**Kick-off: handling robot, 50 kg**

We are going to build a floor-mounted, six-axis industrial robot arm. Our customers are integrators who tender for palletising and machine-loading cells. They want one arm that serves two pallets and a machine from one spot, and takes the grippers that they already own. Plan for 800 a year. It is a middle-priced product.

What they ask:

- 50 kg at the tool flange, anywhere within reach, over two shifts.
- At least 2.25 m from the swivel axis to the wrist centre.
- Repeatability of ±0.1 mm.
- Top speeds of 150°/s on the three main axes, 220°/s on the first two wrist axes and 300°/s at the tool.
- Holding torque of 200 N m on the first two wrist axes and 140 N m at the tool.
- Travel of ±160° at the swivel, ±110° at the wrist's bend, and ±300° at wrist roll and tool.
- No more than 650 kg without the cabinet, as many halls have light floors.
- IP54 for the body and IP67 for the wrist.
- If control is lost, the arm must not wind up or tear its own cables.
- Crane lifting, and regreasing without taking the arm apart.

What it must fit:

- Tool face to ISO 9409-1-80-6-M8.
- M20 bolts into a steel floor plate.
- Our existing cabinet: 200 V three-phase servo outputs, at most 80 A peak each, and 24 V for brakes.
- One 8 mm air hose and at least 12 signal lines for the gripper, brought up to the upper arm.

We are a machine builder with our own foundry and gear cutting. Two limits: we can't finish gear flanks after hardening, and our furnace takes wrought alloys but not cast ones.

## Design

## What 50 kg does at full stretch

I choose 145 mm from swivel to shoulder, 1,150 mm to the elbow, then 110 mm up and 1,225 mm forward to the wrist centre. Straight out, that reaches 145 + 1,150 + 1,230 = 2,525 mm. At the required 2.25 m and shoulder height the elbow is still bent by about 56°, well away from the straight pose where control is poor.

The flange lies 175 mm beyond the wrist centre. With the arm level, the load alone puts 490.5 N × 2.55 m = 1,251 N m on the shoulder and 490.5 × 1.40 = 687 N m on the elbow. With the arm's own weight, I estimate both at nine tenths or more of what their drives give continuously. That has to be checked on the weighed parts.

## Carrying the elbow drive

A parallelogram would let the elbow's motor and reducer stand on the turret. They weigh 30.5 kg, so this saves 30.5 × 9.81 × 1.15 = 344 N m at the shoulder, a tenth of its rating. But it adds a second bar and more pivots, and it flattens and locks as the elbow folds or straightens. I put the drive at the elbow and accept the torque. A balancer would unload the shoulder, but it adds a heavy unit, so I leave it out unless the weighed parts call for it.

The lower arm stands on one side only, so the forearm can swing past it and still lie in the plane of the swivel axis.

## Three main drives

Cycloidal reducers suit all three: they bring their own main bearings and output seals.

| Axis | Motor | Ratio | Rated / peak |
|---|---|---|---|
| Swivel | 3.7 kW | 25 × 104/20 = 130 | 1,960 / 4,900 N m |
| Shoulder | 5 kW | 146 | 3,480 / 8,650 N m |
| Elbow | 1.8 kW | 44 × 76/24 = 139 | 1,176 / 2,940 N m |

These take 75% efficiency, or the reducer's limit where that is lower. All three reach 170°/s.

Gravity puts no torque on the swivel; its motor works against inertia and friction only. The load gives 50 × 2.695² = 363 kg m². If the arm adds as much again, the peak torque accelerates it at about 7 rad/s².

A motor on the swivel or elbow axis would block the way for cables. Those two stand beside the axis and drive a hollow wheel through one spur pair. The shoulder has no cable in its centre, so its motor sits on the axis.

We can't finish teeth after hardening, so each spur mesh keeps 0.08 mm of backlash. At the swivel that is 0.08/104/25 × 2,525 = 0.08 mm at the wrist centre, or ±0.04 mm. Putting the spur pair before the reducer keeps it that small.

## A wrist without motors or cables

Two 5 kg motors at the wrist centre would add 10 × 9.81 × 1.225 = 120 N m at the elbow and use up its reserve. Cables would also have to survive the roll. So all three wrist motors sit at the elbow housing and drive three concentric shafts.

- **Roll:** 1.3 kW, 79:1, 265 N m.
- **Bend:** 1.2 kW, 82:1, 240 N m, through a pair of mitre gears.
- **Tool:** 1.2 kW, 57:1, 167 N m, through two mitre pairs with three equal spur gears between them.

The inner shaft is 12 mm thick and 1.2 m long. Unsupported it would whirl at about 1,000 rpm, and 350°/s at the tool needs 350 × 57/6 = 3,325 rpm. Two acetal bushes cut it into spans of about 0.4 m, which raises that limit about ninefold. At rated torque it winds up by about 1.6°, or 0.03° at the tool.

The price is coupling: roll turns bend and tool, and bend turns the tool. The controller must correct for it.

## Iron below, aluminium above

Base and turret don't load the shoulder, so they are ductile iron, which is stiff and damps well. Lower arm, elbow housing, forearm tube, forearm and wrist body are A356. At 800 a year, patterns and cores pay, and hollow shapes with bosses would need many welds. Machined faces get 3 mm of stock and the patterns about 1° of draft. The aluminium castings go outside for T6 before machining.

The lower arm must pass the swivel's torque as twist, so it is a closed box with 10 mm walls. Its windows are small, the far wall is 23 mm thick around its two, and a web closes the beam at the shoulder hub.

Twelve M16 screws join it to the shoulder reducer. At 90 kN each, friction holds 12 × 90,000 × 0.15 × 0.1 m = 16,200 N m against the 8,650 N m peak. Hardened washers protect the aluminium. A pilot centres each main joint, and a diamond pin only sets its angle.

## Smaller pieces

Gears are 16MnCr5, turned, hobbed and case-hardened, with ground bores or journals; the mitre teeth are milled. Flat covers are laser-cut sheet. Small boxes and lids that need threads or depth are milled or turned from 6061. Motors, reducers, bearings, seals and connectors are bought.

## Cables that twist instead of bend

Trunks of 20, 16 and 12 mm and the air hose rise through a 54 mm tube in the swivel. They twist 180° over 0.75 m, or 240° a metre. At the elbow it is 220° over 0.7 m, or 314° a metre, because they are laid straight at mid-travel. I specify cable for 360° a metre. At the shoulder those for the arm pass in a free loop outside. Air and 14 user lines end in a box at the elbow; from there the integrator runs them outside the forearm.

A plain stop can't allow a full turn at the swivel. There a dog on the turret drags a slider along a guide on the base, and stops 3° past either half turn. The shoulder meets two stop pins.

## Building and servicing it

The base stands on a frame that is open below. The turret, with reducer 1 already fitted, is lowered over the cable tube and screwed on from underneath. Shoulder, lower arm and elbow follow. The forearm is built on the bench with the two inner shafts and the wrist, then slid in. The gear plate with two wrist motors closes the gear room from the rear.

Grease enters a reducer on the side away from its output and leaves on the output's side. The roll reducer comes sealed and greased. Without a way in it couldn't be regreased in place, so I buy it with two threaded ports in its exposed case, for a nipple and an outlet plug. Changing reducer 1 means lifting the robot off its floor plate.

## Check against the brief

- **50 kg:** to be tested. With the load's centre at the flange face, shoulder and elbow have a tenth of their rated torque in reserve at best. Each 100 mm that the centre lies further out takes another 49 N m, or 4% of the elbow's rating. If nothing is left for a gripper, the elbow needs a larger drive, and the shoulder a balancer or a lighter arm, as its motor already draws the cabinet's 80 A.
- **Reach:** met, 2,525 mm. Whether two pallets and a machine fit round one spot has to be checked on customers' cell layouts.
- **Repeatability:** to be tested; unfinished teeth are the main risk, also for noise. If they fail, their flanks must be honed outside.
- **Speeds:** met, 170, 250 and 350°/s, but not at full torque. The shoulder's 5 kW at 31.8 N m gives only about 62°/s, so the controller slows a loaded arm. At 150°/s it leaves 5,000 × 0.75 / 2.62 = 1,430 N m; in which poses that still moves 50 kg must be worked out.
- **Wrist torque:** met, 265, 240 and 167 N m.
- **Travel:** met, ±180° swivel, ±125° bend, ±360° roll and tool.
- **Mass:** met by estimate, about 550 kg; to be weighed.
- **IP54 and IP67:** to be tested.
- **Cables after lost control:** missed. Swivel and shoulder have hard stops, meant for a stalled motor or a slow overrun; neither holds in a crash at full speed. Even a stall at the swivel's peak puts 4,900 / 0.2 = 24.5 kN on the dog, which its stud isn't shown to bear. At the swivel, 726 × 2.97² / 2 = 3,200 J, stopped within the dog's 10 mm of sleeve, is 320 kN, too much for its M16 stud. At the shoulder the load alone brings 50 × 2.55² × 2.97² / 2 = 1,430 J, or 95 kN over the pins' 15 mm of sleeve, too much for their M20 studs. Both axes need dampers with a longer stroke, which may cost some travel, at the swivel only beyond ±160°. They also need stronger pins and mountings, as even 20° of swivel is only 70 mm at the dog and leaves 46 kN. Missed at the elbow too, whose 440° of travel has no hard stop. The brief sets no travel there, so it must shrink below a full turn, between fixed stops with dampers, which costs some poses.
- **Lifting and greasing:** lifting isn't shown yet. The turret has M16 eye-bolt seats, and such an eye takes 500 kg at 45°. The weighed parts must give each eye's share of the 550 kg, and a centre of gravity below the two highest seats, at 650 and 750 mm. Greasing is met through nipples and outlet plugs, which at the roll reducer sit in its exposed case.
- **Tool face, floor bolts, cabinet:** met; six M8 on 80 mm with a 50 mm pilot, eight M20 bolts, and 80 A peak at the shoulder.
- **Air and signals:** met, one 8 mm hose and 14 lines.
- **Two-shift life:** to be tested, first of all fatigue at the lower arm's windows. Before that, the stress there and the reducers' life at this load need a calculation.
- **Price:** not costed.

The model that follows doesn't have the dampers, the stronger pins and mountings and the elbow's stops yet, and can't be released without them.

design.py (build123d, millimetres) builds the pieces and their assembly, and ends with product, the parts list, where each made piece names the folder of its shop programs. Its other words: bodies: what moves as one, the first standing still; joins: how the copies of a body hold; joints: a tree, each at 0 in the pose drawn; stops: copies that meet at the end of a range; loops: pins that close a linkage; couples: gears, screws, belts and cables; followers: pushed along until they touch; cables: drawn only; order: each copy with the way it comes from, and how far; show: about six seconds of the product at work; stands: false if it is held, hung or bolted down; mounted: what a wall, door or bench holds; yearly: how many are made in a year; spec: the ratings, loads, sizes and flows of such a product; drives: what moves each axis; tools: tool points with their payload. Part 1 of 5:

FILE: design.py
"""Six-axis handling robot, 50 kg series with the long arm: 540 / 145 / 1150 / 110 / 1225 / 175."""

import math
from functools import cache
from typing import NamedTuple

from build123d import *


# ---------------------------------------------------------------- axes and pose
SHOULDER_X, SHOULDER_Z = -145, 540
LOWER_ARM = 1150
ELBOW_OFFSET = 110
FOREARM = 1225
WRIST = 175
PAYLOAD = 50
LEAN, DIP = 27, 50  # parked: lower arm back from upright, forearm below level, flange down

# Frames. Lower arm: z along it. Elbow and forearm: z forward on the roll axis, x up. Wrist: z to the flange.
WORLD = Location()
ARM = Pos(SHOULDER_X, 0, SHOULDER_Z) * Rot(0, LEAN, 0)
LINE = ARM * Pos(0, 0, LOWER_ARM) * Rot(0, -90 - DIP - LEAN, 0) * Pos(ELBOW_OFFSET, 0, 0)
HAND = LINE * Pos(0, 0, FOREARM) * Rot(0, DIP - 90, 0)

# ---------------------------------------------------------------- shop standards
DRAFT = 1.1  # sand castings
STOCK = 3  # on cast faces that are machined
LEAD = 0.5  # lead-in chamfer
SLIP, TIGHT, PRESS = 0.03, 0.01, 0.02  # off or on the shaft: sliding hubs, bearing rings, pressed hubs
HOT_PRESS, KEY_PLAY = 0.05, 0.01  # steel in warm aluminium; a keyway over its key
N7, PILOT_PLAY = 0.015, 0.02  # seats of pressed outer rings are so much smaller; large pilots, in the middle of H7, so much larger
RUBBER = 0.3  # seals and bushes are so much larger than their seats
RUN = 0.05  # a side, inside bought units
END_ROOM = 1  # along a shaft, between faces that must not bear on each other
PITCH = {3: 0.5, 4: 0.7, 5: 0.8, 6: 1, 8: 1.25, 10: 1.5, 12: 1.75, 16: 2, 20: 2.5}
TAP_DRILL = {3: 2.5, 4: 3.3, 5: 4.2, 6: 5, 8: 6.8, 10: 8.5, 12: 10.2, 16: 14, 20: 17.5}
CLEARANCE = {3: 3.4, 4: 4.5, 5: 5.5, 6: 6.6, 8: 9, 10: 11, 12: 13.5, 16: 17.5}
COUNTERBORE = {4: 8, 5: 10, 6: 11, 8: 15, 10: 18, 12: 20, 16: 26}
CAP_HEAD = {3: (5.5, 2.5), 4: (7, 3), 5: (8.5, 4), 6: (10, 5), 8: (13, 6), 10: (16, 8), 12: (18, 10), 16: (24, 14)}  # across, key
BUTTON_HEAD = {3: (5.7, 1.65, 2), 4: (7.6, 2.2, 2.5), 5: (9.5, 2.75, 3), 8: (14, 4.4, 5)}  # across, high, key
HEX_HEAD = {6: (10, 4), 8: (13, 5.3), 16: (24, 10)}  # across flats, high
WASHER = {8: (8.4, 16, 1.6), 10: (10.5, 20, 2), 16: (17, 30, 3)}  # ISO 7089, 300 HV: bore, outside, thickness
POINT = 0.3  # height of a drill's point, in diameters
X, Y, Z = Vector(1, 0, 0), Vector(0, 1, 0), Vector(0, 0, 1)


# ---------------------------------------------------------------- modelling features
def facing(normal, x=0, y=0, z=0, x_dir=None):
    """The plane through a point that looks along normal."""
    return Plane((x, y, z), x_dir or (Y if abs(normal.X) > 0.5 else X), normal)


def flipped(plane):
    return Plane(plane.origin, plane.x_dir, -plane.z_dir)


def polar(radius, angle):
    return radius * math.cos(math.radians(angle)), radius * math.sin(math.radians(angle))


def circle_of(across, count, start=0):
    return [polar(across / 2, start + 360 * k / count) for k in range(count)]


def corners_of(width, height):
    return [(u * width / 2, v * height / 2) for u, v in ((1, 1), (-1, 1), (-1, -1), (1, -1))]


def rounded(points):
    """The face inside corners (x, y) or (x, y, radius)."""
    turns, points = [], [p for p, following in zip(points, points[1:] + points[:1]) if p[:2] != following[:2]]
    for before, here, after in zip(points[-1:] + points[:-1], points, points[1:] + points[:1]):
        corner, radius = Vector(*here[:2]), here[2] if len(here) > 2 else 0
        back, on = ((Vector(*p[:2]) - corner).normalized() for p in (before, after))
        half = math.radians(back.get_angle(on)) / 2
        reach = radius / math.tan(half)
        crown = corner + (back + on).normalized() * (radius / math.sin(half) - radius) if radius else None
        turns.append((corner + back * reach, crown, corner + on * reach))
    edges = []
    for (start, crown, end), following in zip(turns, turns[1:] + turns[:1]):
        if crown is not None:
            edges.append(Edge.make_three_point_arc(start, crown, end))
        if (following[0] - end).length > 1e-6:
            edges.append(Edge.make_line(end, following[0]))
    return upward(Face(Wire(edges)))


def upward(face):
    return face if face.normal_at().Z > 0 else Face(Wire([e.reversed() for e in face.outer_wire().order_edges()[::-1]]))


def oblong(x0, x1, y0, y1, radius=0):
    return rounded([(x0, y0, radius), (x1, y0, radius), (x1, y1, radius), (x0, y1, radius)])


def centred(width, height, radius=0):
    return oblong(-width / 2, width / 2, -height / 2, height / 2, radius)


def disc(across, x=0, y=0):
    return Face(Wire.make_circle(across / 2, Plane((x, y, 0))))


def prism(face, z0, z1, at=Plane.XY, edge=0):
    solid = Solid.extrude(Pos(0, 0, z0) * face, (0, 0, z1 - z0))
    if edge:
        solid = solid.fillet(edge, [e for group in (0, -1) for e in solid.edges().group_by(Axis.Z)[group]])
    return at.location * solid


def drafted(face, up, down=0, at=Plane.XY, edge=0, draft=DRAFT):
    """A cast body: the face lies in the parting, and is drawn up and down from it with draft and rounded edges."""
    halves = []
    for height, way in ((up, 1), (down, -1)):
        if height:
            half = Solid.extrude_taper(face, (0, 0, height), draft)
            if edge:
                half = half.fillet(edge, half.faces().sort_by(Axis.Z)[-1].edges())
            halves.append(half if way > 0 else half.mirror(Plane.XY))
    return at.location * (halves[0].fuse(halves[1]) if halves[1:] else halves[0])


def spun(profile, at=Plane.XY):
    """The solid of a profile (radius, z) or (radius, z, corner radius) about the plane's normal."""
    return at.location * Solid.revolve(Plane.XZ.location * rounded(list(profile)), 360, Axis.Z)


def rod(across, z0, z1, at=Plane.XY):
    return prism(disc(across), min(z0, z1), max(z0, z1), at)


def with_draft(solid, z0, z1, parting):
    """Gives draft to the end faces of a round body whose pattern lies on its side."""
    r = solid.bounding_box().size.X / 2 + 5
    return solid & drafted(oblong(-r - 5, r + 5, z0, z1), r, r, parting, draft=1)


def cut(*solids):
    add(list(solids), mode=Mode.SUBTRACT)


def stepped(*steps, lead=LEAD):
    """Profile points of a turned face from steps (diameter, z0, z1); lead > 0 chamfers a shaft's edges, lead < 0 a bore's."""
    points = []
    for k, (across, z0, z1) in enumerate(steps):
        r = across / 2
        free = [not 0 <= n < len(steps) or (across - steps[n][0]) / lead > 2.5 for n in (k - 1, k + 1)]
        points += [(r - lead, z0), (r, z0 + abs(lead))] if free[0] else [(r, z0)]
        points += [(r, z1 - abs(lead)), (r - lead, z1)] if free[1] else [(r, z1)]
    return points


class Turned(NamedTuple):
    """A round piece: steps (diameter, z0, z1) outside and in the bore."""

    outside: tuple
    inside: tuple = ()

    def solid(self, at=Plane.XY):
        bore = stepped(*self.inside, lead=-LEAD) if self.inside else [(0, self.outside[0][1]), (0, self.outside[-1][2])]
        return spun(stepped(*self.outside) + bore[::-1], at)

    def bore(self):
        """Its far end is left square if it is blind."""
        (across, _, end), profile = self.inside[-1], stepped(*self.inside, lead=-LEAD)
        if end < self.outside[-1][2]:
            profile[-2:] = [(across / 2, end)]
        return spun([(0, self.inside[0][1]), *profile, (0, end)])


class Skim(NamedTuple):
    """A face that is milled flat: round, or oblong about the plane's origin."""

    at: Plane
    width: float
    height: float = 0
    corner: float = 10
    stock: float = 8

    def solid(self):
        return prism(centred(self.width, self.height, self.corner) if self.height else disc(self.width), 0, self.stock, self.at)


class Seat(NamedTuple):
    """A machined bore below its plane, with a lead-in."""

    at: Plane
    across: float
    depth: float
    lead: float = LEAD

    def solid(self):
        r = self.across / 2
        mouth = [(r, -self.lead), (r + self.lead, 0)] if self.lead else [(r, 0)]
        return spun([(0, -self.depth), (r, -self.depth), *mouth, (0, 0)], self.at)

    def below(self, across, depth, lead=LEAD):
        """The next step of the same bore."""
        return Seat(self.at.offset(-self.depth), across, depth, lead)


def pilot(across):
    return across + PILOT_PLAY * (across > 100)


class Holes(NamedTuple):
    """Drilled holes below a plane; tapped, reamed or counterbored. Metal may stand above the plane by over."""

    at: Plane
    spots: list
    across: float
    depth: float
    tap: int = 0
    tapped: float = 0
    sink_across: float = 0
    sink: float = 0
    reamed: bool = False
    over: float = 0

    def solids(self):
        r, top = self.across / 2, self.over
        profile = [(0, -self.depth - POINT * self.across), (r, -self.depth)]
        if self.tap:
            profile += [(r, -self.tapped), (self.tap / 2, -self.tapped)]
            r = self.tap / 2
        if self.sink_across:
            profile += [(r, -self.sink), (self.sink_across / 2, -self.sink)]
            r = self.sink_across / 2
        hole = spun(profile + [(r, top), (0, top)])
        return [self.at.location * Pos(*spot) * hole for spot in self.spots]


def tapped(at, spots, size, depth, drilled=0, **more):
    return Holes(at, spots, TAP_DRILL[size], drilled or depth + math.ceil(2 * PITCH[size]), size, depth, **more)


def reamed(at, spots, across, depth, **more):
    return Holes(at, spots, across, depth, reamed=True, **more)


class Bolting(NamedTuple):
    """A set of screws. The plane is the joint face and looks toward the heads; grip is what they clamp, without their washers."""

    name: str
    at: Plane
    spots: list
    size: int
    length: int
    grip: float
    sink: float = 0
    kind: str = "ISO4762"
    washer: bool = False

    @property
    def head(self):
        return self.grip + (WASHER[self.size][2] if self.washer else 0)

    def on(self, place):
        return self._replace(at=Plane(place * self.at.location))

    def clear(self):
        sunk = dict(sink_across=round(1.06 * WASHER[self.size][1]) if self.washer else COUNTERBORE[self.size], sink=self.sink) if self.sink else {}
        return Holes(self.at.offset(self.grip + self.sink), self.spots, CLEARANCE[self.size], self.grip + self.sink + 0.5, **sunk)

    def taps(self, through=0):
        if through:
            return tapped(self.at, self.spots, self.size, through + 2 * PITCH[self.size], through + 4 * PITCH[self.size])
        return tapped(self.at, self.spots, self.size, math.ceil(self.length - self.head + 1.5 * PITCH[self.size]))

    def screws(self, frame=WORLD):
        return [frame * self.at.location * Pos(*spot, self.head) * make_screw(self.kind, self.size, self.length) for spot in self.spots]

    def washers(self, frame=WORLD):
        return [frame * self.at.location * Pos(*spot, self.grip) * make_ring(*WASHER[self.size]) for spot in self.spots]

    def copies(self):
        return [f"{self.name}-{k + 1}" for k in range(len(self.spots))]

    def washer_copies(self):
        return [copy.replace("screw", "washer") for copy in self.copies() if self.washer]


class SetScrew(NamedTuple):
    """It lies along the plane's normal, with its tip on the plane; wall is the metal round it."""

    at: Plane
    length: int
    wall: float
    size: int = 5

    def hole(self):
        return tapped(self.at.offset(self.wall), [(0, 0)], self.size, self.wall + 2 * PITCH[self.size])

    def screw(self, frame):
        return frame * self.at.offset(self.length).location * make_screw("ISO4026", self.size, self.length)


def machine(*features):
    """Takes skims, seats and holes out of the part that is being built."""
    for feature in features:
        cut(*(feature.solids() if isinstance(feature, Holes) else [feature.solid()]))


class Key(NamedTuple):
    """DIN 6885 parallel key on a shaft, toward +x."""

    shaft: float
    width: float
    height: float
    length: float
    depth: float

    @property
    def hub(self):
        """From the axis to the floor of the hub's keyway."""
        return round(self.shaft / 2 - self.depth + self.height + 0.1, 1)

    @property
    def hub_width(self):
        return self.width + KEY_PLAY

    def solid(self, z=0):
        return prism(centred(self.width, self.length, self.width / 2), 0, self.height, facing(X, self.shaft / 2 - self.depth, 0, z))

    def keyway(self, z0, z1):
        return prism(oblong(0, self.hub, -self.hub_width / 2, self.hub_width / 2), z0, z1)


# ---------------------------------------------------------------- gear teeth
# Servo gears want their flanks honed after hardening, to quality 6; the shop has no machine for it, so the teeth are cut to their last size
MODULE, PRESSURE_ANGLE, BACKLASH = 2, 20, 0.04  # each tooth is thinned by the last
MITRE_PRESSURE_ANGLE, MITRE_ADDENDUM, MITRE_WORKING, MITRE_DEDENDUM = 25, 0.8, 0.85, 1.15  # stub teeth, in modules


def involute(base, radius):
    angle = math.acos(min(base / radius, 1))
    return math.tan(angle) - angle


def tip_across(teeth):
    return MODULE * (teeth + 2)


@cache
def spur_face(teeth):
    """Involute teeth, the first on +x."""
    pitch = MODULE * teeth / 2
    base, root, tip = pitch * math.cos(math.radians(PRESSURE_ANGLE)), pitch - 1.25 * MODULE, pitch + MODULE
    half, foot = (math.pi * MODULE / 2 - BACKLASH) / (2 * pitch) + involute(base, pitch), max(base, root)
    flank = [(r, math.degrees(half - involute(base, r))) for r in (foot + (tip - foot) * (k / 4) ** 1.4 for k in range(5))]
    edges, wide, land = [], flank[0][1], flank[-1][1]
    for k in range(teeth):
        here, on = 360 * k / teeth, 360 * (k + 1) / teeth
        edges.append(Edge.make_spline([Vector(polar(r, here - a)) for r, a in flank]))
        edges.append(Edge.make_three_point_arc(*(polar(tip, here + a) for a in (-land, 0, land))))
        edges.append(Edge.make_spline([Vector(polar(r, here + a)) for r, a in flank[::-1]]))
        edges.append(Edge.make_three_point_arc(*(polar(root, a) for a in (here + wide, (here + on) / 2, on - wide))))
        if foot > root:
            edges += [Edge.make_line(polar(foot, a), polar(root, a)) for a in (here + wide, on - wide)]
    return Face(Wire(edges))


class Mitre(NamedTuple):
    """A straight mitre gear; the apex is the origin and the hub lies toward +z."""

    module: float
    teeth: int
    face: float
    hub: float
    back: float
    key: Key

    @property
    def cone(self):
        return self.module * self.teeth / math.sqrt(2)

    def point(self, cone, height, side=0):
        """(radius, side, z) at a cone distance; height above the pitch cone and side are in modules."""
        size = self.module * cone / self.cone
        return (cone + height * size) / math.sqrt(2), side * size, (cone - height * size) / math.sqrt(2)

    def gap(self):
        """Half a tooth gap from the root's middle up past the tip: (height, side) in modules."""
        pitch = self.teeth / math.sqrt(2)
        base = pitch * math.cos(math.radians(MITRE_PRESSURE_ANGLE))
        half = (math.pi / 2 + BACKLASH / 2) / (2 * pitch) - involute(base, pitch)
        flank = [(r, half + involute(base, r)) for r in (pitch + h for h in (-MITRE_WORKING, -0.5, 0, 0.5, MITRE_ADDENDUM + 0.2))]
        return [(-MITRE_DEDENDUM, 0), *((r * math.cos(a) - pitch, r * math.sin(a)) for r, a in flank)]

    def blank(self):
        """(radius, z) round the toothed rim, from the front face to the back of the rim."""
        inner, under = self.cone - self.face, -MITRE_DEDENDUM - 0.5
        return [tuple(round(v, 2) for v in self.point(*p)[::2]) for p in ((inner, under), (inner, MITRE_ADDENDUM), (self.cone, MITRE_ADDENDUM), (self.cone, under))]

    def gaps(self):
        def section(cone):
            root, *flank = self.gap()
            left, right = ([Vector(self.point(cone, h, way * s)) for h, s in flank] for way in (1, -1))
            floor = Edge.make_three_point_arc(left[0], self.point(cone, *root), right[0])
            return Wire([floor, Edge.make_spline(right), Edge.make_line(right[-1], left[-1]), Edge.make_spline(left[::-1])])

        gap = Solid.make_loft([section(self.cone - self.face - 1), section(self.cone + 1)], ruled=True)
        return [Rot(0, 0, 360 * (k + 0.5) / self.teeth) * gap for k in range(self.teeth)]


def way_of(place, direction=Z):
    return (place * Pos(direction)).position - place.position


def meshed(first, first_teeth, second, second_teeth, contact):
    """The second gear's place, turned on its axis into mesh with the first, and its turns for one of the first.
    contact is the pitch point in the first gear's frame."""
    point = first * Pos(contact)
    tangents = [way_of(gear).cross(point.position - gear.position) for gear in (first, second)]
    sense = math.copysign(1, tangents[0].dot(tangents[1]))
    a, b = (math.degrees(math.atan2(p.Y, p.X)) for p in ((gear.inverse() * point).position for gear in (first, second)))
    turn = (b - sense * a * first_teeth / second_teeth + 180 / second_teeth) % (360 / second_teeth)
    return second * Rot(0, 0, turn), sense * first_teeth / second_teeth


def spur_mesh(first, first_teeth, second, second_teeth):
    toward = (first.inverse() * second).position
    return meshed(first, first_teeth, second, second_teeth, Vector(toward.X, toward.Y).normalized() * (MODULE * first_teeth / 2))


def mitre_mesh(first, second, mitre):
    return meshed(first, mitre.teeth, second, mitre.teeth, (Z + way_of(first.inverse() * second)) * (mitre.module * mitre.teeth / 2))


# ---------------------------------------------------------------- standard parts
class Bearing(NamedTuple):
    number: str
    bore: float
    across: float
    width: float

    @property
    def split(self):
        return round(self.bore + 0.32 * (self.across - self.bore), 1)

    @property
    def seat(self):
        return self.across - N7

    @property
    def sliding(self):
        """The shaft under an inner ring that is pushed on by hand."""
        return self.bore - TIGHT


B6001, B6005, B6805 = Bearing("6001", 12, 28, 8), Bearing("6005", 25, 47, 12), Bearing("6805", 25, 37, 7)
B6810, B6907, B6909 = Bearing("6810", 50, 65, 7), Bearing("6907", 35, 55, 10), Bearing("6909", 45, 68, 12)
KEY_12, KEY_19, KEY_24, KEY_35 = Key(12, 4, 4, 12, 2.5), Key(19, 6, 6, 22, 3.5), Key(24, 8, 7, 40, 4), Key(35, 10, 8, 40, 5)
MITRE_KEY, BEND_KEY, ROLL_KEY = Key(25, 6, 4, 16, 2.5), Key(25, 6, 4, 20, 2.5), Key(35, 6, 4, 22, 2.5)  # DIN 6885-3, as low as the hollow shafts' walls ask
SHIM = (12, 17, 1)  # DIN 988: bore, outside, thickness
END_WASHER_5, END_WASHER_8 = (5.3, 18, 2.5), (8.4, 30, 4)
GRIP_RING = (24.95, 32, 1.75)  # retaining ring for a plain 25 shaft: bore, outside, thickness
TUBE_SEAL, INPUT_SEAL, ROLL_SEAL, BEND_SEAL = (60, 80, 8), (55, 72, 8), (36, 55, 7), (25, 42, 7)  # lip seals: shaft, seat, width
WHEEL_SEAL, INNER_SEAL, TRUNNION_SEAL = (25, 40, 5), (12, 18, 3), (50, 58, 4)
END_CAP = (68, 8)
ENTRY_HOLE = 38
MAIN_TRUNK, UPPER_TRUNK, WRIST_TRUNK, SIGNAL_TRUNK, SIGNAL, AIR_HOSE = 20, 16, 12, 12, 10, 8  # cables, across
SHOULDER_LEAD, SWIVEL_LEAD, ELBOW_LEAD, SMALL_LEAD = 16, 14, 10, 6
COVER_SHEET = 3
DOWEL, BUSH_PIN = (6, 20), (3, 16)
OUTPUT_DOWEL, PLATE_DOWEL, FLANGE_DOWEL = (12, 30, 12), (5, 24, DOWEL[0]), (8, 20, 10)  # diamond pins: shank, length, head; a larger head is captive in its blind hole
DIAMOND_PLAY, DIAMOND_LAND, DIAMOND_WAIST = 0.02, 0.25, 0.75  # a diamond pin's head: its play, and its lands and its waist as shares of the diameter
GAUGE_HOLE = (6, 6)  # across, deep
GREASE_PLUG = (6, 5)
O_RING_CORD, O_RING_GROOVE = 2, (1.6, 2.8)  # groove: deep, wide
BLOCK_SIZE, MAIN_BLOCK_SIZE, BLOCK_HOLES = (24, 60, 22), (30, 64, 32), 36  # harness connectors: wide, long, high
SOCKET_SIZE, SOCKET_HOLES, SOCKET_FLANGE = (44, 94), (32, 83), 4.5  # base connector, size 10B
SOCKET_CUTOUT, SOCKET_DEPTH = (35, 66), 22
BUFFER, STOP_DOG = (50, 40, 20, 24), (36, 35, 16, 22)  # stop pins: across, long, stud, its length
EDGE_BUSH = (48, 12, 8)  # bore, length in the tube, nose
CLAMP_THICK = 20
BATTERY_SIZE, BATTERY_HOLES = (56, 30, 18), 68


def hexagon(across_flats):
    return rounded(circle_of(across_flats / math.cos(math.pi / 6), 6))


@cache
def make_screw(kind, size, length):
    with BuildPart() as screw:
        r, tip = size / 2, min(0.12 * size, 0.6)
        add(spun([(0, -length), (r - tip, -length), (r, tip - length), (r, 0), (0, 0)]))
        if kind == "ISO4017":
            add(prism(hexagon(HEX_HEAD[size][0]), 0, HEX_HEAD[size][1]))
        elif kind == "ISO4026":
            cut(prism(hexagon(size / 2), -size / 2, 0))
        elif kind == "ISO7380":
            across, high, key = BUTTON_HEAD[size]
            add(spun([(0, 0), (across / 2, 0), (across / 2, 0.15 * high), (0.42 * across, 0.55 * high), (0.65 * key, high), (0, high)]))
            cut(prism(hexagon(key), 0.4 * high, high))
        else:
            across, key = CAP_HEAD[size]
            add(spun([(0, 0), (across / 2, 0), (across / 2, 0.9 * size), (across / 2 - 0.1 * size, size), (0, size)]))
            cut(prism(hexagon(key), 0.45 * size, size))
    return screw.part


@cache
def make_ring(bore, across, width):
    """Washers, shims and retaining rings."""
    with BuildPart() as ring:
        with BuildSketch():
            Circle(across / 2)
            Circle(bore / 2, mode=Mode.SUBTRACT)
        extrude(amount=width)
    return ring.part


@cache
def make_grip_ring():
    bore, across, thick = GRIP_RING
    with BuildPart() as clip:
        with BuildSketch():
            Circle(across / 2 - 1)
            with Locations(*(polar(across / 2 - 1.4, angle) for angle in (162, 198))):
                Circle(2.2)
                Circle(1, mode=Mode.SUBTRACT)
            Circle(bore / 2, mode=Mode.SUBTRACT)
            with Locations((-across / 2, 0)):
                Rectangle(across / 2, 4, mode=Mode.SUBTRACT)
        extrude(amount=thick)
    return clip.part


def make_nut(size, flats, high):
    with BuildPart() as nut:
        extrude(hexagon(flats), high)
        cut(rod(size, 0, high))
    return nut.part


@cache
def make_inner_ring(bearing):
    with BuildPart() as ring:
        add(make_ring(bearing.bore, bearing.split, bearing.width))
        add(Pos(0, 0, bearing.width / 3) * make_ring(bearing.bore, bearing.split + 2, bearing.width / 3))
    return ring.part


@cache
def make_outer_ring(bearing):
    with BuildPart() as ring:
        add(make_ring(bearing.split + 2 * RUN, bearing.across, bearing.width))
        cut(rod(bearing.split + 2 + 2 * RUN, bearing.width / 3 - RUN, 2 * bearing.width / 3 + RUN))
        for z in (0, bearing.width - 0.3):  # the shields lie below the rings' faces
            cut(rod(bearing.across - (bearing.split - bearing.bore), z, z + 0.3))
    return ring.part


@cache
def make_key(key):
    with BuildPart() as part:
        add(key.solid())
    return part.part


@cache
def make_dowel(across, length):
    with BuildPart() as pin:
        add(Turned(((across, 0, length),)).solid())
    return pin.part


@cache
def make_diamond_pin(shank, length, across):
    """A diamond pin. Its round shank, toward +z, is pressed in; its head is relieved along x, and bears on two lands only."""
    head, half = across - DIAMOND_PLAY, length / 2
    land, waist, r = DIAMOND_LAND * across / 2, DIAMOND_WAIST * across / 2, head / 2
    with BuildPart() as pin:
        add(Turned(((head, -half, 0), (shank + TIGHT, 0, half))).solid())
        with BuildSketch():
            with PolarLocations(0, 2):
                Polygon((land, r), (waist, 0), (land, -r), (across, -r), (across, r), align=None)
        extrude(amount=-half, mode=Mode.SUBTRACT)
    return pin.part


@cache
def make_lip_seal(bore, across, width):
    """Its back lies at z = 0; lip and open side look toward +z."""
    r, R, t = bore / 2, (across + RUBBER) / 2, min((across - bore) / 8, width / 4)
    with BuildPart() as seal:
        add(spun([(R, 0), (R, width), (R - t, width), (R - t, t), (r + 1.5 * t, t), (r + t, width - t / 2), (r, width - t), (r + t / 2, 0)]))
    return seal.part


def floor_of(seat):
    """Where a seal lies that was pressed in from the grease side: the grease's pressure holds it on its shoulder."""
    return Location(seat.at.offset(-seat.depth))


@cache
def make_o_ring(bore):
    with BuildPart() as ring:
        Torus((bore + O_RING_CORD) / 2, O_RING_CORD / 2)
    return ring.part


def make_end_cap():
    across, width = END_CAP
    with BuildPart() as cap:
        add(rod(across + RUBBER, -width, 0))
        cut(rod(across - 4, -width, -2))
    return cap.part


def bundle_holes(bundle, z0, z1):
    """A bundle lists its cables: (across, u, v)."""
    return [Pos(u, v) * rod(across, z0, z1) for across, u, v in bundle]


@cache
def make_cable_entry(bundle):
    """A split rubber plate that snaps into a cover and grips each cable."""
    with BuildPart() as entry:
        lip = ENTRY_HOLE + 6
        add(Turned(((lip, -2, 0), (ENTRY_HOLE, 0, COVER_SHEET), (lip, COVER_SHEET, COVER_SHEET + 2))).solid())
        cut(*bundle_holes(bundle, -2, COVER_SHEET + 2))
    return entry.part


def make_bore_clamp(across, long, bundle):
    """A split rubber plug that is pushed into a bore and grips each cable."""
    with BuildPart() as clamp:
        add(Turned(((across + 2 * RUBBER, 0, long),)).solid())
        cut(*bundle_holes(bundle, 0, long))
    return clamp.part


def make_cable_clamp(outline, bundle, bolting):
    """A split block that grips each cable."""
    with BuildPart() as clamp:
        extrude(outline, CLAMP_THICK)
        cut(*bundle_holes(bundle, 0, CLAMP_THICK))
        machine(Holes(Plane.XY.offset(CLAMP_THICK), bolting.spots, CLEARANCE[bolting.size], CLAMP_THICK + 1))
    return clamp.part


@cache
def make_edge_bush(seat, across):
    """Keeps the cables off the rim of a bore; its tapered nose, toward +z, leads a tube into its lip seal."""
    bore, long, nose = EDGE_BUSH
    r, held = bore / 2, (seat + RUBBER) / 2
    with BuildPart() as bush:
        add(spun([(r + 1.5, -long), (held, -long), (held, 0), (across / 2, 0), (across / 2 - 2, nose), (r, nose, 3), (r, 4 - long)]))
    return bush.part


def make_earth_lug():
    """Ring terminal for M6; its barrel points to +x."""
    with BuildPart() as lug:
        extrude(disc(12) + oblong(0, 14, -3, 3), 1)
        add(rod(6, 12, 22, facing(X, z=3)))
        cut(rod(6.4, 0, 1))
    return lug.part


@cache
def make_cable_bush(across, length):
    with BuildPart() as bush:
        add(Turned(((across + RUBBER, -length, 0), (across + 6, 0, 2)), ((across - 4, -length, 2),)).solid())
    return bush.part


@cache
def make_nipple():
    """DIN 71412 grease nipple, M6."""
    with BuildPart() as nipple:
        add(rod(6, -5.5, 0))
        add(prism(hexagon(7), 0, 3))
        add(spun([(0, 3), (2.4, 3), (2.4, 5.5), (3.25, 7, 1), (2, 10), (0, 10)]))
    return nipple.part


@cache
def make_buffer(across, long, stud, stud_length):
    with BuildPart() as buffer:
        add(spun([(0, -stud_length), (stud / 2, -stud_length), (stud / 2, 0), (across / 2, 0), (across / 2, long, 5), (0, long)]))
    return buffer.part


BLOCK_TAPS = Holes(facing(-Z), [(0, v * BLOCK_HOLES / 2) for v in (1, -1)], 4, 12, 4, 11)


@cache
def make_harness_connector(wide, long, high):
    """A latched plug and socket, screwed on by its back."""
    with BuildPart() as block:
        add(prism(centred(wide, long, 2), 0, high))
        cut(prism(centred(wide, 1), high - 6, high))
        add(prism(centred(8, 20), high - 6, high + 2))
        machine(BLOCK_TAPS._replace(tap=0))
    return block.part


@cache
def make_base_socket():
    with BuildPart() as socket:
        add(prism(centred(*SOCKET_SIZE, 4), 0, SOCKET_FLANGE))
        add(prism(centred(SOCKET_SIZE[0] - 1, 73, 5), SOCKET_FLANGE, 28))
        add(prism(centred(SOCKET_CUTOUT[0] - 2, SOCKET_CUTOUT[1] - 2, 4), -SOCKET_DEPTH, 0))
        machine(Holes(Plane.XY.offset(SOCKET_FLANGE), corners_of(*SOCKET_HOLES), CLEARANCE[4], 5))
    return socket.part


@cache
def make_base_plug():
    with BuildPart() as hood:
        add(prism(rounded([(-36, 28), (36, 28), (36, 70, 6), (22, 98, 8), (-30, 98, 8), (-36, 70, 6)]), -21, 21, Plane.YZ, edge=3))
        add(prism(hexagon(30), 98, 106))
        for side in (1, -1):  # locking levers
            add(prism(oblong(-18, 18, 28, 44, 4), 21, 24, facing(X * side, x_dir=Y * side)))
    return hood.part


@cache
def make_battery():
    long, wide, high = BATTERY_SIZE
    with BuildPart() as pack:
        add(prism(centred(long, wide, 3), 0, high))
        add(prism(centred(BATTERY_HOLES + 10, 12, 4), 0, 2))
        machine(Holes(Plane.XY.offset(2), [(u * BATTERY_HOLES / 2, 0) for u in (1, -1)], CLEARANCE[4], 3))
    return pack.part


# ---------------------------------------------------------------- servo motors: flange face at z = 0, shaft toward +z, sockets toward +x
class Plug(NamedTuple):
    """An angled round plug: screwed on along z, its cable leaves toward +x."""

    thread: float
    across: float
    high: float
    reach: float


POWER_PLUG, SMALL_PLUG = Plug(30, 42, 44, 58), Plug(16, 22, 18, 30)
SOCKET_LENGTH = 8
SHAFT_SHOULDER = 6


class Frame(NamedTuple):
    side: float
    thick: float
    circle: float
    screw: int
    spigot: float
    key: Key
    shaft: float
    plug: Plug


FRAME_180 = Frame(180, 18, 200, 12, 114.3, KEY_35, 55, POWER_PLUG)
FRAME_130 = Frame(130, 12, 145, 8, 110, KEY_19, 35, SMALL_PLUG)
FRAME_130_LONG = FRAME_130._replace(key=KEY_24, shaft=58)
FRAME_100 = Frame(100, 10, 115, 6, 95, KEY_19, 35, SMALL_PLUG)
SPIGOT_HEIGHT = 3
END_TAP = 8


class Motor(NamedTuple):
    kilowatts: float
    frame: Frame
    stator: float
    brake: float
    encoder: tuple  # steps (across, long)
    grams: int
    rated: float
    peak: float
    rpm: int  # at most
    boxes: tuple = (3, 3)  # how far the power and the encoder socket stand out
    fins: int = 0  # on the encoder's cover

    @property
    def flat(self):
        return self.frame.side / 2 - 3

    @property
    def body(self):
        return self.stator + self.brake

    def sockets(self):
        """Where the power plug and the encoder plug sit."""
        across, long = self.encoder[0]
        return Vector(self.flat + self.boxes[0], 0, self.frame.plug.across / 2 + 4 - self.stator), Vector(across / 2 + self.boxes[1], 0, -self.body - long / 2)

    def bolting(self, name, place, length):
        return Bolting(name, facing(-Z), circle_of(self.frame.circle, 4, 45), self.frame.screw, length, self.frame.thick).on(place)

    def seat(self, place, depth=SPIGOT_HEIGHT + 2):
        return Seat(flipped(Plane(place)), pilot(self.frame.spigot), depth)

    def end_tap(self):
        return Holes(Plane.XY.offset(self.frame.shaft), [(0, 0)], END_TAP, 20)


# Flanges and spigots are standard
SWIVEL_MOTOR = Motor(3.7, FRAME_180, 128, 50, ((116, 44), (64, 8), (74, 20)), 23000, 23.5, 60, 4200)
SHOULDER_MOTOR = Motor(5, FRAME_180, 170, 36, ((84, 58),), 29000, 31.8, 79, 4200, (44, 36), 24)
ELBOW_MOTOR = Motor(1.8, FRAME_130_LONG, 120, 36, ((100, 46),), 11000, 11.5, 28.7, 4200)
ROLL_MOTOR = Motor(1.3, FRAME_130, 84, 30, ((90, 48),), 7000, 4.9, 13.8, 4500)
WRIST_MOTOR = Motor(1.2, FRAME_100, 80, 26, ((72, 30),), 5000, 3.9, 11.7, 4500)


@cache
def motor_section(motor):
    """The finned square body, its corners hollowed for the screws."""
    flat, land = motor.flat, 0.24 * motor.frame.side
    side = [(flat, -land)]
    for k in range(1, 8):
        middle = land * (k / 4 - 1)
        side += [(flat, middle - land / 16), (flat - 2.5, middle - land / 16), (flat - 2.5, middle + land / 16), (flat, middle + land / 16)]
    side += [(flat, land), (flat - 0.1 * flat, land + 0.06 * flat), (land + 0.06 * flat, flat - 0.1 * flat)]
    return rounded([tuple(Vector(p).rotate(Axis.Z, 90 * k))[:2] for k in range(4) for p in side])


def rotor_steps(motor, gap=0):
    journal, core, brake = motor.frame.key.shaft + 6 + 2 * gap, motor.frame.side / 2 + 2 * gap, 0.55 * motor.frame.side + 2 * gap
    disc_z = -motor.stator - motor.brake / 2
    return [
        (10 + 2 * gap, -motor.body - 14 - gap, -motor.body - gap), (journal, -motor.body - gap, disc_z - 3 - gap), (brake, disc_z - 3 - gap, disc_z + 3 + gap),
        (journal, disc_z + 3 + gap, 12 - motor.stator - gap), (core, 12 - motor.stator - gap, gap - 22), (journal, gap - 22, SHAFT_SHOULDER),
    ]


def motor_socket(point, plug, box):
    at = facing(X, *point)
    return [prism(centred(plug.across + box, plug.across + 4, 3), -box - 20, 0, at), rod(plug.thread, 0, SOCKET_LENGTH, at)]


@cache
def make_stator(motor):
    frame = motor.frame
    with BuildPart() as stator:
        add(prism(centred(frame.side, frame.side, 0.12 * frame.side), -frame.thick, 0))
        add(Turned(((frame.spigot - SLIP, -1, SPIGOT_HEIGHT),)).solid())
        add(prism(motor_section(motor), -motor.stator, -frame.thick))
        add(motor_socket(motor.sockets()[0], frame.plug, motor.boxes[0]))
        cut(*(rod(*step) for step in rotor_steps(motor, RUN)))
        machine(motor.bolting("", WORLD, 0).clear())
    return stator.part


@cache
def make_brake(motor):
    with BuildPart() as brake:
        add(prism(motor_section(motor), 8 - motor.body, -motor.stator))
        add(spun([(0, -motor.body), (motor.flat - 8, -motor.body), (motor.flat - 3, 8 - motor.body), (0, 8 - motor.body)]))
        for spot in circle_of(1.86 * motor.flat, 4, 45):  # tie bolts
            add(Pos(*spot, 4 - motor.body) * rod(0.13 * motor.flat, -6, 4))
        cut(*(rod(*step) for step in rotor_steps(motor, RUN)))
    return brake.part


@cache
def make_encoder(motor):
    with BuildPart() as encoder:
        z = -motor.body
        for across, long in motor.encoder:
            add(spun([(0, z), (across / 2, z), (across / 2 - long / 25, z - long, min(4, long / 4)), (0, z - long)]))
            z -= long
        across, long = motor.encoder[0]
        for k in range(3, motor.fins - 2):
            add(Rot(0, 0, 360 * k / motor.fins) * prism(oblong(across / 2 - 5, across / 2 + 7, -1.5, 1.5), 8 - motor.body - long, -motor.body))
        add(motor_socket(motor.sockets()[1], SMALL_PLUG, motor.boxes[1]))
        cut(*(rod(*step) for step in rotor_steps(motor, RUN)))
    return encoder.part


@cache
def make_rotor(motor):
    key, end = motor.frame.key, motor.frame.shaft
    with BuildPart() as rotor:
        add([rod(*step) for step in rotor_steps(motor)])
        add(Turned(((key.shaft - SLIP, 0, end),)).solid())
        add(key.solid(end - 4 - key.length / 2))
        machine(motor.end_tap())
    return rotor.part


@cache
def make_plug(plug):
    r = plug.across / 2 - 2
    with BuildPart() as part:
        add(Turned(((plug.across, 0, SOCKET_LENGTH + 2),)).solid())
        add(spun([(0, 1), (r, 1), (r, plug.high + r + 0.5, r - 1), (0, plug.high + r + 0.5)]))
        add(Turned(((2 * r - 3, 0, plug.reach - 10), (2 * r, plug.reach - 10, plug.reach))).solid(facing(X, 0, 0, plug.high)))
        cut(rod(plug.thread, 0, SOCKET_LENGTH))
    return part.part


# ---------------------------------------------------------------- cycloidal reducers: output face at z = 0, input toward +z
class Reducer(NamedTuple):
    kind: str
    ratio: float
    rated: float
    peak: float
    tilt: float  # N m that its main bearings bear
    grams: tuple  # case, output, input
    length: float
    nose: tuple  # output flange: across, long
    body: float
    flange: tuple  # across, from, to
    spigot: float
    shaft: tuple  # input: across, from, to
    bore: float  # through the output's face

    @property
    def label(self):
        return f"{self.kind} {self.ratio}:1, {self.rated} N m, with output seal and main bearings for {self.tilt} N m"

    @property
    def drum(self):
        return self.spigot - 12

    @property
    def o_ring(self):
        """Its bore and place, on the spigot."""
        return self.spigot - 2 * O_RING_GROOVE[0], self.flange[2] + 4

    def carrier(self, gap=0):
        """The output's drum with its two main bearings."""
        races = (self.nose[1] + 6, self.length - 16)
        return [rod(self.drum + 2 * gap, self.nose[1] - 40 * gap, self.length - 2 + 40 * gap), *(rod(self.drum + 4 + 2 * gap, z - gap, z + 6 + gap) for z in races)]

    def outlet(self, z, angle):
        """Where a grease port lies in the case: an outlet's plug toward the output seal, the roll reducer's nipple toward the input."""
        return Rot(0, 0, angle) * Location(facing(X, self.body / 2 - 0.5, 0, z))

    def journal(self, gap=0):
        across, z0, z1 = self.shaft
        return [rod(across + 2 * gap, z0 - 20 * gap, z1 + 20 * gap), rod(across + 4 + 2 * gap, self.length - 18 - gap, self.length - 12 + gap)]


SWIVEL_REDUCER = Reducer("hollow cycloidal reducer", 25, 1960, 4900, 8820, (8500, 34000, 3500), 100, (250, 12), 280, (325, 62, 90), 280, (100, 10, 107), 66)
SHOULDER_REDUCER = Reducer("cycloidal reducer", 146, 3720, 9310, 7050, (9000, 36000, 1000), 125, (250, 12), 280, (325, 60, 90), 280, (32, 85, 125), 0)
ELBOW_REDUCER = Reducer("hollow cycloidal reducer", 44, 1176, 2940, 3920, (4500, 12500, 2500), 80, (190, 8), 214, (250, 45, 70), 214, (100, 10, 87), 66)
ROLL_REDUCER = Reducer("sealed, greased hollow cycloidal reducer with two M6 grease ports in its case,", 50, 265, 662, 2000, (4600, 5700, 700), 88, (140, 19), 170, (170, 20, 80), 132, (50, 30, 95), 30)  # on crossed rollers
BEND_REDUCER = Reducer("cycloidal reducer", 41, 412, 1029, 1660, (1900, 4000, 400), 60, (124, 5), 144, (172, 21, 37), 136, (30, 10, 57), 42)
FLANGE_REDUCER = Reducer("cycloidal reducer", 57, 167, 412, 880, (1200, 2300, 80), 42, (100, 3), 142, (142, 4, 19), 112, (17, 12, 36), 0)


def reducer_case(reducer, *features):
    across, z0, z1 = reducer.flange
    front = [(reducer.body - SLIP, reducer.nose[1] + 1, z0)] * (reducer.body < across)
    groove, z = reducer.o_ring
    with BuildPart() as case:
        add(Turned((*front, (across, z0, z1), (reducer.spigot - SLIP, z1, reducer.length))).solid())
        cut(*reducer.carrier(RUN))
        cut(Pos(0, 0, z - O_RING_GROOVE[1] / 2) * make_ring(groove, reducer.spigot + 1, O_RING_GROOVE[1]))
        machine(*features)
    return case.part


def reducer_output(reducer, *features):
    with BuildPart() as output:
        add(Turned(((reducer.nose[0] - SLIP, 0, reducer.nose[1]),)).solid())
        add(reducer.carrier())
        cut(*reducer.journal(RUN))
        if reducer.bore:
            cut(rod(reducer.bore, 0, reducer.shaft[1]))
        machine(*features)
    return output.part


def plain(holes):
    """The tapped holes of a bought unit, drawn at their major diameter."""
    return holes._replace(across=holes.tap, depth=holes.tapped, tap=0)


def grease_way(place, depth):
    return tapped(Plane(place), [(0, 0)], 6, 8, depth)


def grease_outlet(place, depth, over=2):
    """Its plug lies flush, and is taken out while the room is filled."""
    return grease_way(place, depth)._replace(over=over)


SWIVEL_OUTLET, SHOULDER_OUTLET, ELBOW_OUTLET = SWIVEL_REDUCER.outlet(30, 90), SHOULDER_REDUCER.outlet(30, 90), ELBOW_REDUCER.outlet(26, -90)
FLANGE_OUTLET = FLANGE_REDUCER.outlet(11.5, 90)
ROLL_NIPPLE, ROLL_OUTLET = ROLL_REDUCER.outlet(64, 0), ROLL_REDUCER.outlet(38, 180)  # in the exposed case, between its screws
ROLL_GREASE_WAY = grease_way(ROLL_NIPPLE, 26)._replace(sink_across=12, over=2)  # with a flat for the nipple
CASE_OUTLETS = {
    "Swivel": grease_outlet(SWIVEL_OUTLET, 8), "Shoulder": grease_outlet(SHOULDER_OUTLET, 8), "Elbow": grease_outlet(ELBOW_OUTLET, 8), "Flange": grease_outlet(FLANGE_OUTLET, 22),
    "Roll": grease_outlet(ROLL_OUTLET, 26),
}


def output_dowel(bolting, depth=OUTPUT_DOWEL[1] / 2):
    """In a reducer's output, between the first screw and the last. The pilot centres the link, so the pin, relieved toward the axis, only clocks it."""
    return reamed(facing(-Z), [(math.hypot(*bolting.spots[0]), 0)], OUTPUT_DOWEL[0], depth)


def link_dowel(bolting, place, depth):
    """Its hole in the link; place is the reducer's."""
    return output_dowel(bolting, depth)._replace(at=Plane(place))


def gauge_hole(place):
    """For mastering: in the parked pose, a gauge with two pins enters such a hole on each side of a joint."""
    return reamed(Plane(place), [(0, 0)], *GAUGE_HOLE, over=2)


# ================================================================ base and axis 1
FOOT_HEIGHT = 22
FOOT_SIDE = [(-232, -236, 20), (-125, -240, 30), (-20, -196, 90), (20, -196, 90), (115, -236, 30), (215, -228, 20)]
FOOT_HOLES = [(x, y * side) for x, y in ((-200, 205), (-125, 208), (120, 206), (185, 202)) for side in (1, -1)]
FOOT_HOLE, FOOT_SPOT = 22, 40  # for M20 floor bolts
DATUM_SPOTS, DATUM_HOLE = [(-162, 207), (152, 205)], 12  # for two pins in the floor plate
STRAP_SPOT, POST_SPOT = (-208, -158), (195, -150)
DRUM, DRUM_HEIGHT, CUP, CUP_HEIGHT, CUP_BORE = 376, 121, 357, 202, 336
DRUM_ROOM = 340
DECK_Z, DECK_UNDER = 115, 93
RIB_REACH, RIB_WIDTH = 214, 32
NOSE_X, BOX_X, BOX_HALF, BOX_TOP, CHEEK_TOP, CHEEK_X, CHEEK_Y = -232, 392, 112, 130, 147, 322, 92
BOX_WALL = 16
PANEL_Z, PANEL_SIZE, PANEL_SHEET, PANEL_WINDOW = 70, (212, 118), 6, (170, 96)
CABLE_TUBE, TUBE_BORE, TUBE_LENGTH, TUBE_FLANGE = 60, 54, 165, (76, 5)
TUBE_COLLAR_END, TUBE_GROOVE_Z, BORE_CLAMP = 14, 8, 14  # the tube's O-ring seals in the reducer's bore
BASE_BUNDLE = ((MAIN_TRUNK, 0, -12), (UPPER_TRUNK, 10, 9), (SIGNAL_TRUNK, -11, 6), (AIR_HOSE, -4, 18))  # in the tube
HUB_RECESS = 4  # pilots the reducers' outputs

SWIVEL = Pos(0, 0, DECK_Z)
SWIVEL_OUTPUT = Bolting("Swivel output screw", facing(-Z), circle_of(200, 12, 15), 16, 40, 20, 2)
SWIVEL_MOTOR_ANGLE, SWIVEL_MOTOR_Z = -69, 440
SWIVEL_CASE = Bolting("Swivel case screw", facing(-Z, z=SWIVEL_REDUCER.flange[2]), circle_of(300, 12, 15 - SWIVEL_MOTOR_ANGLE), 12, 50, 28)
PANEL = Location(facing(X, BOX_X, 0, PANEL_Z))
PANEL_SCREWS = Bolting("Connector plate screw", Plane.XY, corners_of(196, 100), 5, 12, PANEL_SHEET)
SOCKET_SPOTS = [(-64 + 51 * k, 5) for k in range(3)]  # main power, upper power, signals
SOCKET_SCREWS = Bolting("Socket screw", Plane.XY.offset(PANEL_SHEET), [(x + u, y + v) for x, y in SOCKET_SPOTS for u, v in corners_of(*SOCKET_HOLES)], 4, 10, SOCKET_FLANGE)
AIR_INLET = (73, 0)
PANEL_BUNDLE = tuple((across, u, -v) for (across, _, _), (u, v) in zip(BASE_BUNDLE, (*SOCKET_SPOTS, AIR_INLET)))
CLAMP_SPACER = (5.3, 10, 45)  # carries the base's cable clamp behind the connector plate
BASE_CLAMP_OUTLINE, BASE_CLAMP_AT = oblong(-82, 82, -23, 13, 6), PANEL * Pos(0, 0, -CLAMP_SPACER[2]) * Rot(180, 0, 0)
BASE_CLAMP_SCREWS = Bolting("Base clamp screw", facing(-Z), [((a[0] + b[0]) / 2, -a[1]) for a, b in zip(SOCKET_SPOTS, SOCKET_SPOTS[1:])], 5, 70, CLAMP_SPACER[2] + CLAMP_THICK)
HOOD_X, HOOD_HALF, HOOD_TOP, HOOD_SHEET, HOOD_FOOT = (232, 374), 88, 210, 1.5, 16
HOOD_SCREWS = Bolting("Battery cover screw", Plane.XY.offset(BOX_TOP), [(x, y) for x in (HOOD_X[0] - 9, HOOD_X[1] + 9) for y in (-65, 65)], 4, 10, HOOD_SHEET)
BOARD_AT, BOARD_SIZE, BOARD_HOLES, BOARD_THICK, BOARD_SPACER = (285, -45), (80, 56), (70, 46), 1.6, (3.2, 6, 8)
BOARD = Pos(*BOARD_AT, BOX_TOP + BOARD_SPACER[2])
BOARD_SCREWS = Bolting("Board screw", Plane.XY.offset(-BOARD_SPACER[2]), corners_of(*BOARD_HOLES), 3, 16, BOARD_SPACER[2] + BOARD_THICK).on(BOARD)
BATTERY_SPOTS = [(280, 28), (280, 64)]
BATTERY_SCREWS = Bolting("Battery screw", Plane.XY.offset(BOX_TOP), [(x + u * BATTERY_HOLES / 2, y) for x, y in BATTERY_SPOTS for u in (1, -1)], 4, 10, 2)
BATTERY_LEAD_SPOT, BATTERY_BUSH, EARTH_SPOT = (350, -45), (20, BOX_WALL), (354, 30)
BATTERY_LEAD_HOLE = Holes(Plane.XY.offset(BOX_TOP), [BATTERY_LEAD_SPOT], BATTERY_BUSH[0], BOX_WALL + 1)
EARTH_SCREW = Bolting("Earth screw", Plane.XY.offset(BOX_TOP), [EARTH_SPOT], 6, 10, 1, kind="ISO4017")
STRAP, STRAP_SLOT, STRAP_HEEL, STRAP_NOSE = (184, 50, FOOT_HEIGHT), (17.5, 70, 115), 22, 16  # long, wide, thick; slot: wide, from, to
STRAP_ANGLES = (30, -40)
UPPER_STRAP = Pos(*STRAP_SPOT, FOOT_HEIGHT) * Rot(0, 0, STRAP_ANGLES[0]) * Pos(-STRAP_SLOT[2], 0, 0)
LOWER_STRAP = UPPER_STRAP * Pos(0, 0, -FOOT_HEIGHT) * Rot(0, 0, STRAP_ANGLES[1] - STRAP_ANGLES[0])
STRAP_BOLT = Bolting("Strap bolt", Plane.XY.offset(FOOT_HEIGHT), [STRAP_SPOT], 16, 40, STRAP[2], kind="ISO4017")
STRAP_SCREW = Bolting("Strap screw", Plane(UPPER_STRAP), [(0, 0)], 16, 100, 80, kind="ISO4017")  # threaded to the head; a nut on it draws the straps together
STRAP_NUT = (24, 14.8)
POST = (44, 52)
POST_SCREW = Bolting("Post screw", Plane.XY.offset(FOOT_HEIGHT), [POST_SPOT], 16, 70, POST[1])
# Hard stop of axis 1: the turret's dog drags a slider along its guide, so that it stops 3 degrees past either half turn
DOG_RADIUS, DOG_ANGLE = 200, 184
SLIDER_POST, SLIDER_FOOT, SLIDER_TRAVEL, SLIDER_PLAY = (30, 16, 66), (50, 25, 14), 43, 0.2  # long, wide, high; each way; a side
GUIDE_SIZE, GUIDE_X = (186, 34, 36), 198
GUIDE = Pos(GUIDE_X, round(polar(DOG_RADIUS, DOG_ANGLE - 180)[1]), BOX_TOP) * Rot(0, 0, 90)
GUIDE_SCREWS = Bolting("Stop guide screw", Plane.XY, [(-80, 0), (80, 0)], 12, 40, GUIDE_SIZE[2] - 12, 12)

BASE_SOLE = Skim(facing(-Z, 80), 680, 520)
BASE_CUP = Skim(Plane.XY.offset(DECK_Z + HUB_RECESS), CUP_BORE - 8)
BASE_PILOT = Seat(BASE_CUP.at, pilot(SWIVEL_REDUCER.nose[0]), HUB_RECESS)
BASE_TUBE_SEAT = BASE_PILOT.below(TUBE_FLANGE[0], TUBE_FLANGE[1])
BASE_CABLE_BORE = BASE_TUBE_SEAT.below(TUBE_BORE, DECK_Z - DECK_UNDER)
BASE_BOX_TOP = Skim(facing(Z, 310, 0, BOX_TOP), 210, 2 * HOOD_HALF + 4)
BASE_REAR = Skim(facing(X, BOX_X, 0, PANEL_Z), 260, 190)
BASE_GUIDE_PAD = Skim(facing(Z, GUIDE_X + 1, 20, BOX_TOP), GUIDE_SIZE[1] + 4, 210)
BASE_GUIDE_HOLES = GUIDE_SCREWS.on(GUIDE).taps()
BASE_DOWEL_HOLE = link_dowel(SWIVEL_OUTPUT, SWIVEL, DECK_Z - DECK_UNDER + 2)
BASE_DATUM_HOLES = reamed(Plane.XY.offset(FOOT_HEIGHT), DATUM_SPOTS, DATUM_HOLE, FOOT_HEIGHT + 1)
SWIVEL_GAUGE_ANGLE = -80
CUP_MARK = Rot(0, 0, SWIVEL_GAUGE_ANGLE) * Location(facing(X, CUP / 2 - 0.5, 0, 187))
BASE_JIG_HOLES = [
    gauge_hole(CUP_MARK), Holes(Plane(CUP_MARK), [(0, -18), (14, -18)], 4, 5, over=2),
    Holes(facing(Y, 0, CUP / 2, (SWIVEL * SWIVEL_OUTLET).position.Z), [(0, 0)], 20, 14, over=2),  # to the reducer's grease outlet
]
BASE_FLOOR_HOLES = Holes(Plane.XY.offset(FOOT_HEIGHT), FOOT_HOLES, FOOT_HOLE, FOOT_HEIGHT + 1, sink_across=FOOT_SPOT, sink=1.5)
BASE_TRANSPORT_HOLES = STRAP_BOLT._replace(spots=[(x, y * side) for x, y in (STRAP_SPOT, POST_SPOT) for side in (1, -1)]).taps(FOOT_HEIGHT)
BASE_TOP_HOLES = [BASE_FLOOR_HOLES, BASE_TRANSPORT_HOLES, HOOD_SCREWS.taps(), BOARD_SCREWS.taps(), BATTERY_SCREWS.taps(), EARTH_SCREW.taps(BOX_WALL), BATTERY_LEAD_HOLE]

@cache
def base_body():
    sole = Plane.XY.offset(-STOCK)
    with BuildPart() as body:
        add(drafted(rounded(FOOT_SIDE + [(x, -y, r) for x, y, r in FOOT_SIDE[::-1]]), FOOT_HEIGHT + STOCK, at=sole, edge=3))
        add(spun([(0, -STOCK), (DRUM / 2, -STOCK), (DRUM / 2 - 2.5, DRUM_HEIGHT, 4), (0, DRUM_HEIGHT)]))
        for angle in (45, 135):
            add(Rot(0, 0, angle) * drafted(centred(2 * RIB_REACH, RIB_WIDTH, 10), DRUM_HEIGHT - 3 + STOCK, at=sole, edge=4))
        add(drafted(oblong(NOSE_X + 2, -120, -BOX_HALF, BOX_HALF, 12), DRUM_HEIGHT - 1 + STOCK, at=sole, edge=4))
        add(drafted(oblong(140, BOX_X + 5, -BOX_HALF, BOX_HALF, 8), BOX_TOP + 2 * STOCK, at=sole, edge=3))
        for side in (1, -1):
            add(drafted(oblong(CHEEK_X, BOX_X + 4, *sorted((side * (CHEEK_Y - 3), side * (BOX_HALF + 1))), 6), CHEEK_TOP + STOCK, at=sole, edge=2))
        add(spun([(0, 100), (CUP / 2 + 1, 100), (CUP / 2 - 1, CUP_HEIGHT, 2), (0, CUP_HEIGHT)]))
        floor = DECK_Z + HUB_RECESS + STOCK
        cut(spun([(0, floor), (CUP_BORE / 2 - 2, floor), (CUP_BORE / 2, CUP_HEIGHT + 1), (0, CUP_HEIGHT + 1)]))
    return body.part


@cache
def base_room():
    inner = BOX_HALF - BOX_WALL
    with BuildPart() as room:
        add(spun([(0, -10), (DRUM_ROOM / 2, -10), (DRUM_ROOM / 2, DECK_UNDER, 12), (0, DECK_UNDER)]))
        add(prism(rounded([(NOSE_X + 20, -10), (BOX_X - 18, -10), (BOX_X - 18, BOX_TOP - BOX_WALL, 8), (200, BOX_TOP - BOX_WALL, 10), (175, DECK_UNDER - 2, 10), (NOSE_X + 20, DECK_UNDER - 2, 8)]), -inner, inner, Plane.XZ))
        add(prism(centred(PANEL_WINDOW[0], PANEL_WINDOW[1] - 16, 12), -30, 10, Plane(PANEL)))
        cut(*(GUIDE * Pos(*spot) * rod(26, -32, 0) for spot in GUIDE_SCREWS.spots))  # bosses
    return room.part


def make_base():
    with BuildPart() as base:
        add(base_body())
        cut(base_room())
        machine(BASE_SOLE, BASE_CUP, BASE_PILOT, BASE_TUBE_SEAT, BASE_CABLE_BORE, BASE_BOX_TOP, BASE_GUIDE_PAD, BASE_REAR)
        machine(SWIVEL_OUTPUT.on(SWIVEL).clear(), PANEL_SCREWS.on(PANEL).taps(), *BASE_TOP_HOLES)
        machine(BASE_GUIDE_HOLES, BASE_DOWEL_HOLE, BASE_DATUM_HOLES, *BASE_JIG_HOLES)
    return base.part


GUIDE_OUTLINE = centred(*GUIDE_SIZE[:2], 6)
GUIDE_SLOT = centred(SLIDER_POST[0] + 2 * SLIDER_TRAVEL, SLIDER_POST[1] + 2 * SLIDER_PLAY, SLIDER_POST[1] / 2 + SLIDER_PLAY)
GUIDE_TUNNEL = Skim(facing(-Z, z=SLIDER_FOOT[2] + SLIDER_PLAY), SLIDER_FOOT[0] + 2 * SLIDER_TRAVEL + 1, SLIDER_FOOT[1] + 2 * SLIDER_PLAY, 8, SLIDER_FOOT[2] + 1)
SLIDER_OUTLINES = centred(*SLIDER_FOOT[:2], 8), centred(*SLIDER_POST[:2], SLIDER_POST[1] / 2)


def make_stop_guide():
    with BuildPart() as guide:
        extrude(GUIDE_OUTLINE, GUIDE_SIZE[2])
        extrude(GUIDE_SLOT, GUIDE_SIZE[2], mode=Mode.SUBTRACT)
        machine(GUIDE_TUNNEL, GUIDE_SCREWS.clear())
    return guide.part


def make_stop_slider():
    with BuildPart() as slider:
        for outline, size in zip(SLIDER_OUTLINES, (SLIDER_FOOT, SLIDER_POST)):
            extrude(outline, size[2])
    return slider.part


class Plate(NamedTuple):
    """A flat piece of sheet: its outline, round holes (across, spots) and windows."""

    outline: Face
    thick: float
    holes: tuple = ()
    windows: tuple = ()

    def solid(self):
        with BuildPart() as plate:
            with BuildSketch():
                add(self.outline)
                for across, spots in self.holes:
                    with Locations(*spots):
                        Circle(across / 2, mode=Mode.SUBTRACT)
                for window in self.windows:
                    add(window, mode=Mode.SUBTRACT)
            extrude(amount=self.thick)
        return plate.part


def through(bolting):
    return CLEARANCE[bolting.size], bolting.spots


AIR_THREAD, AIR_STEM, AIR_NUT = 12, 17, (18, 10.8)
CONNECTOR_PLATE = Plate(centred(*PANEL_SIZE, 6), PANEL_SHEET, (through(PANEL_SCREWS), (AIR_THREAD + 0.5, [AIR_INLET])), tuple(Pos(*spot) * centred(*SOCKET_CUTOUT, 3) for spot in SOCKET_SPOTS))
CONNECTOR_PLATE_TAPS = [SOCKET_SCREWS.taps(PANEL_SHEET), BASE_CLAMP_SCREWS.taps(PANEL_SHEET)]
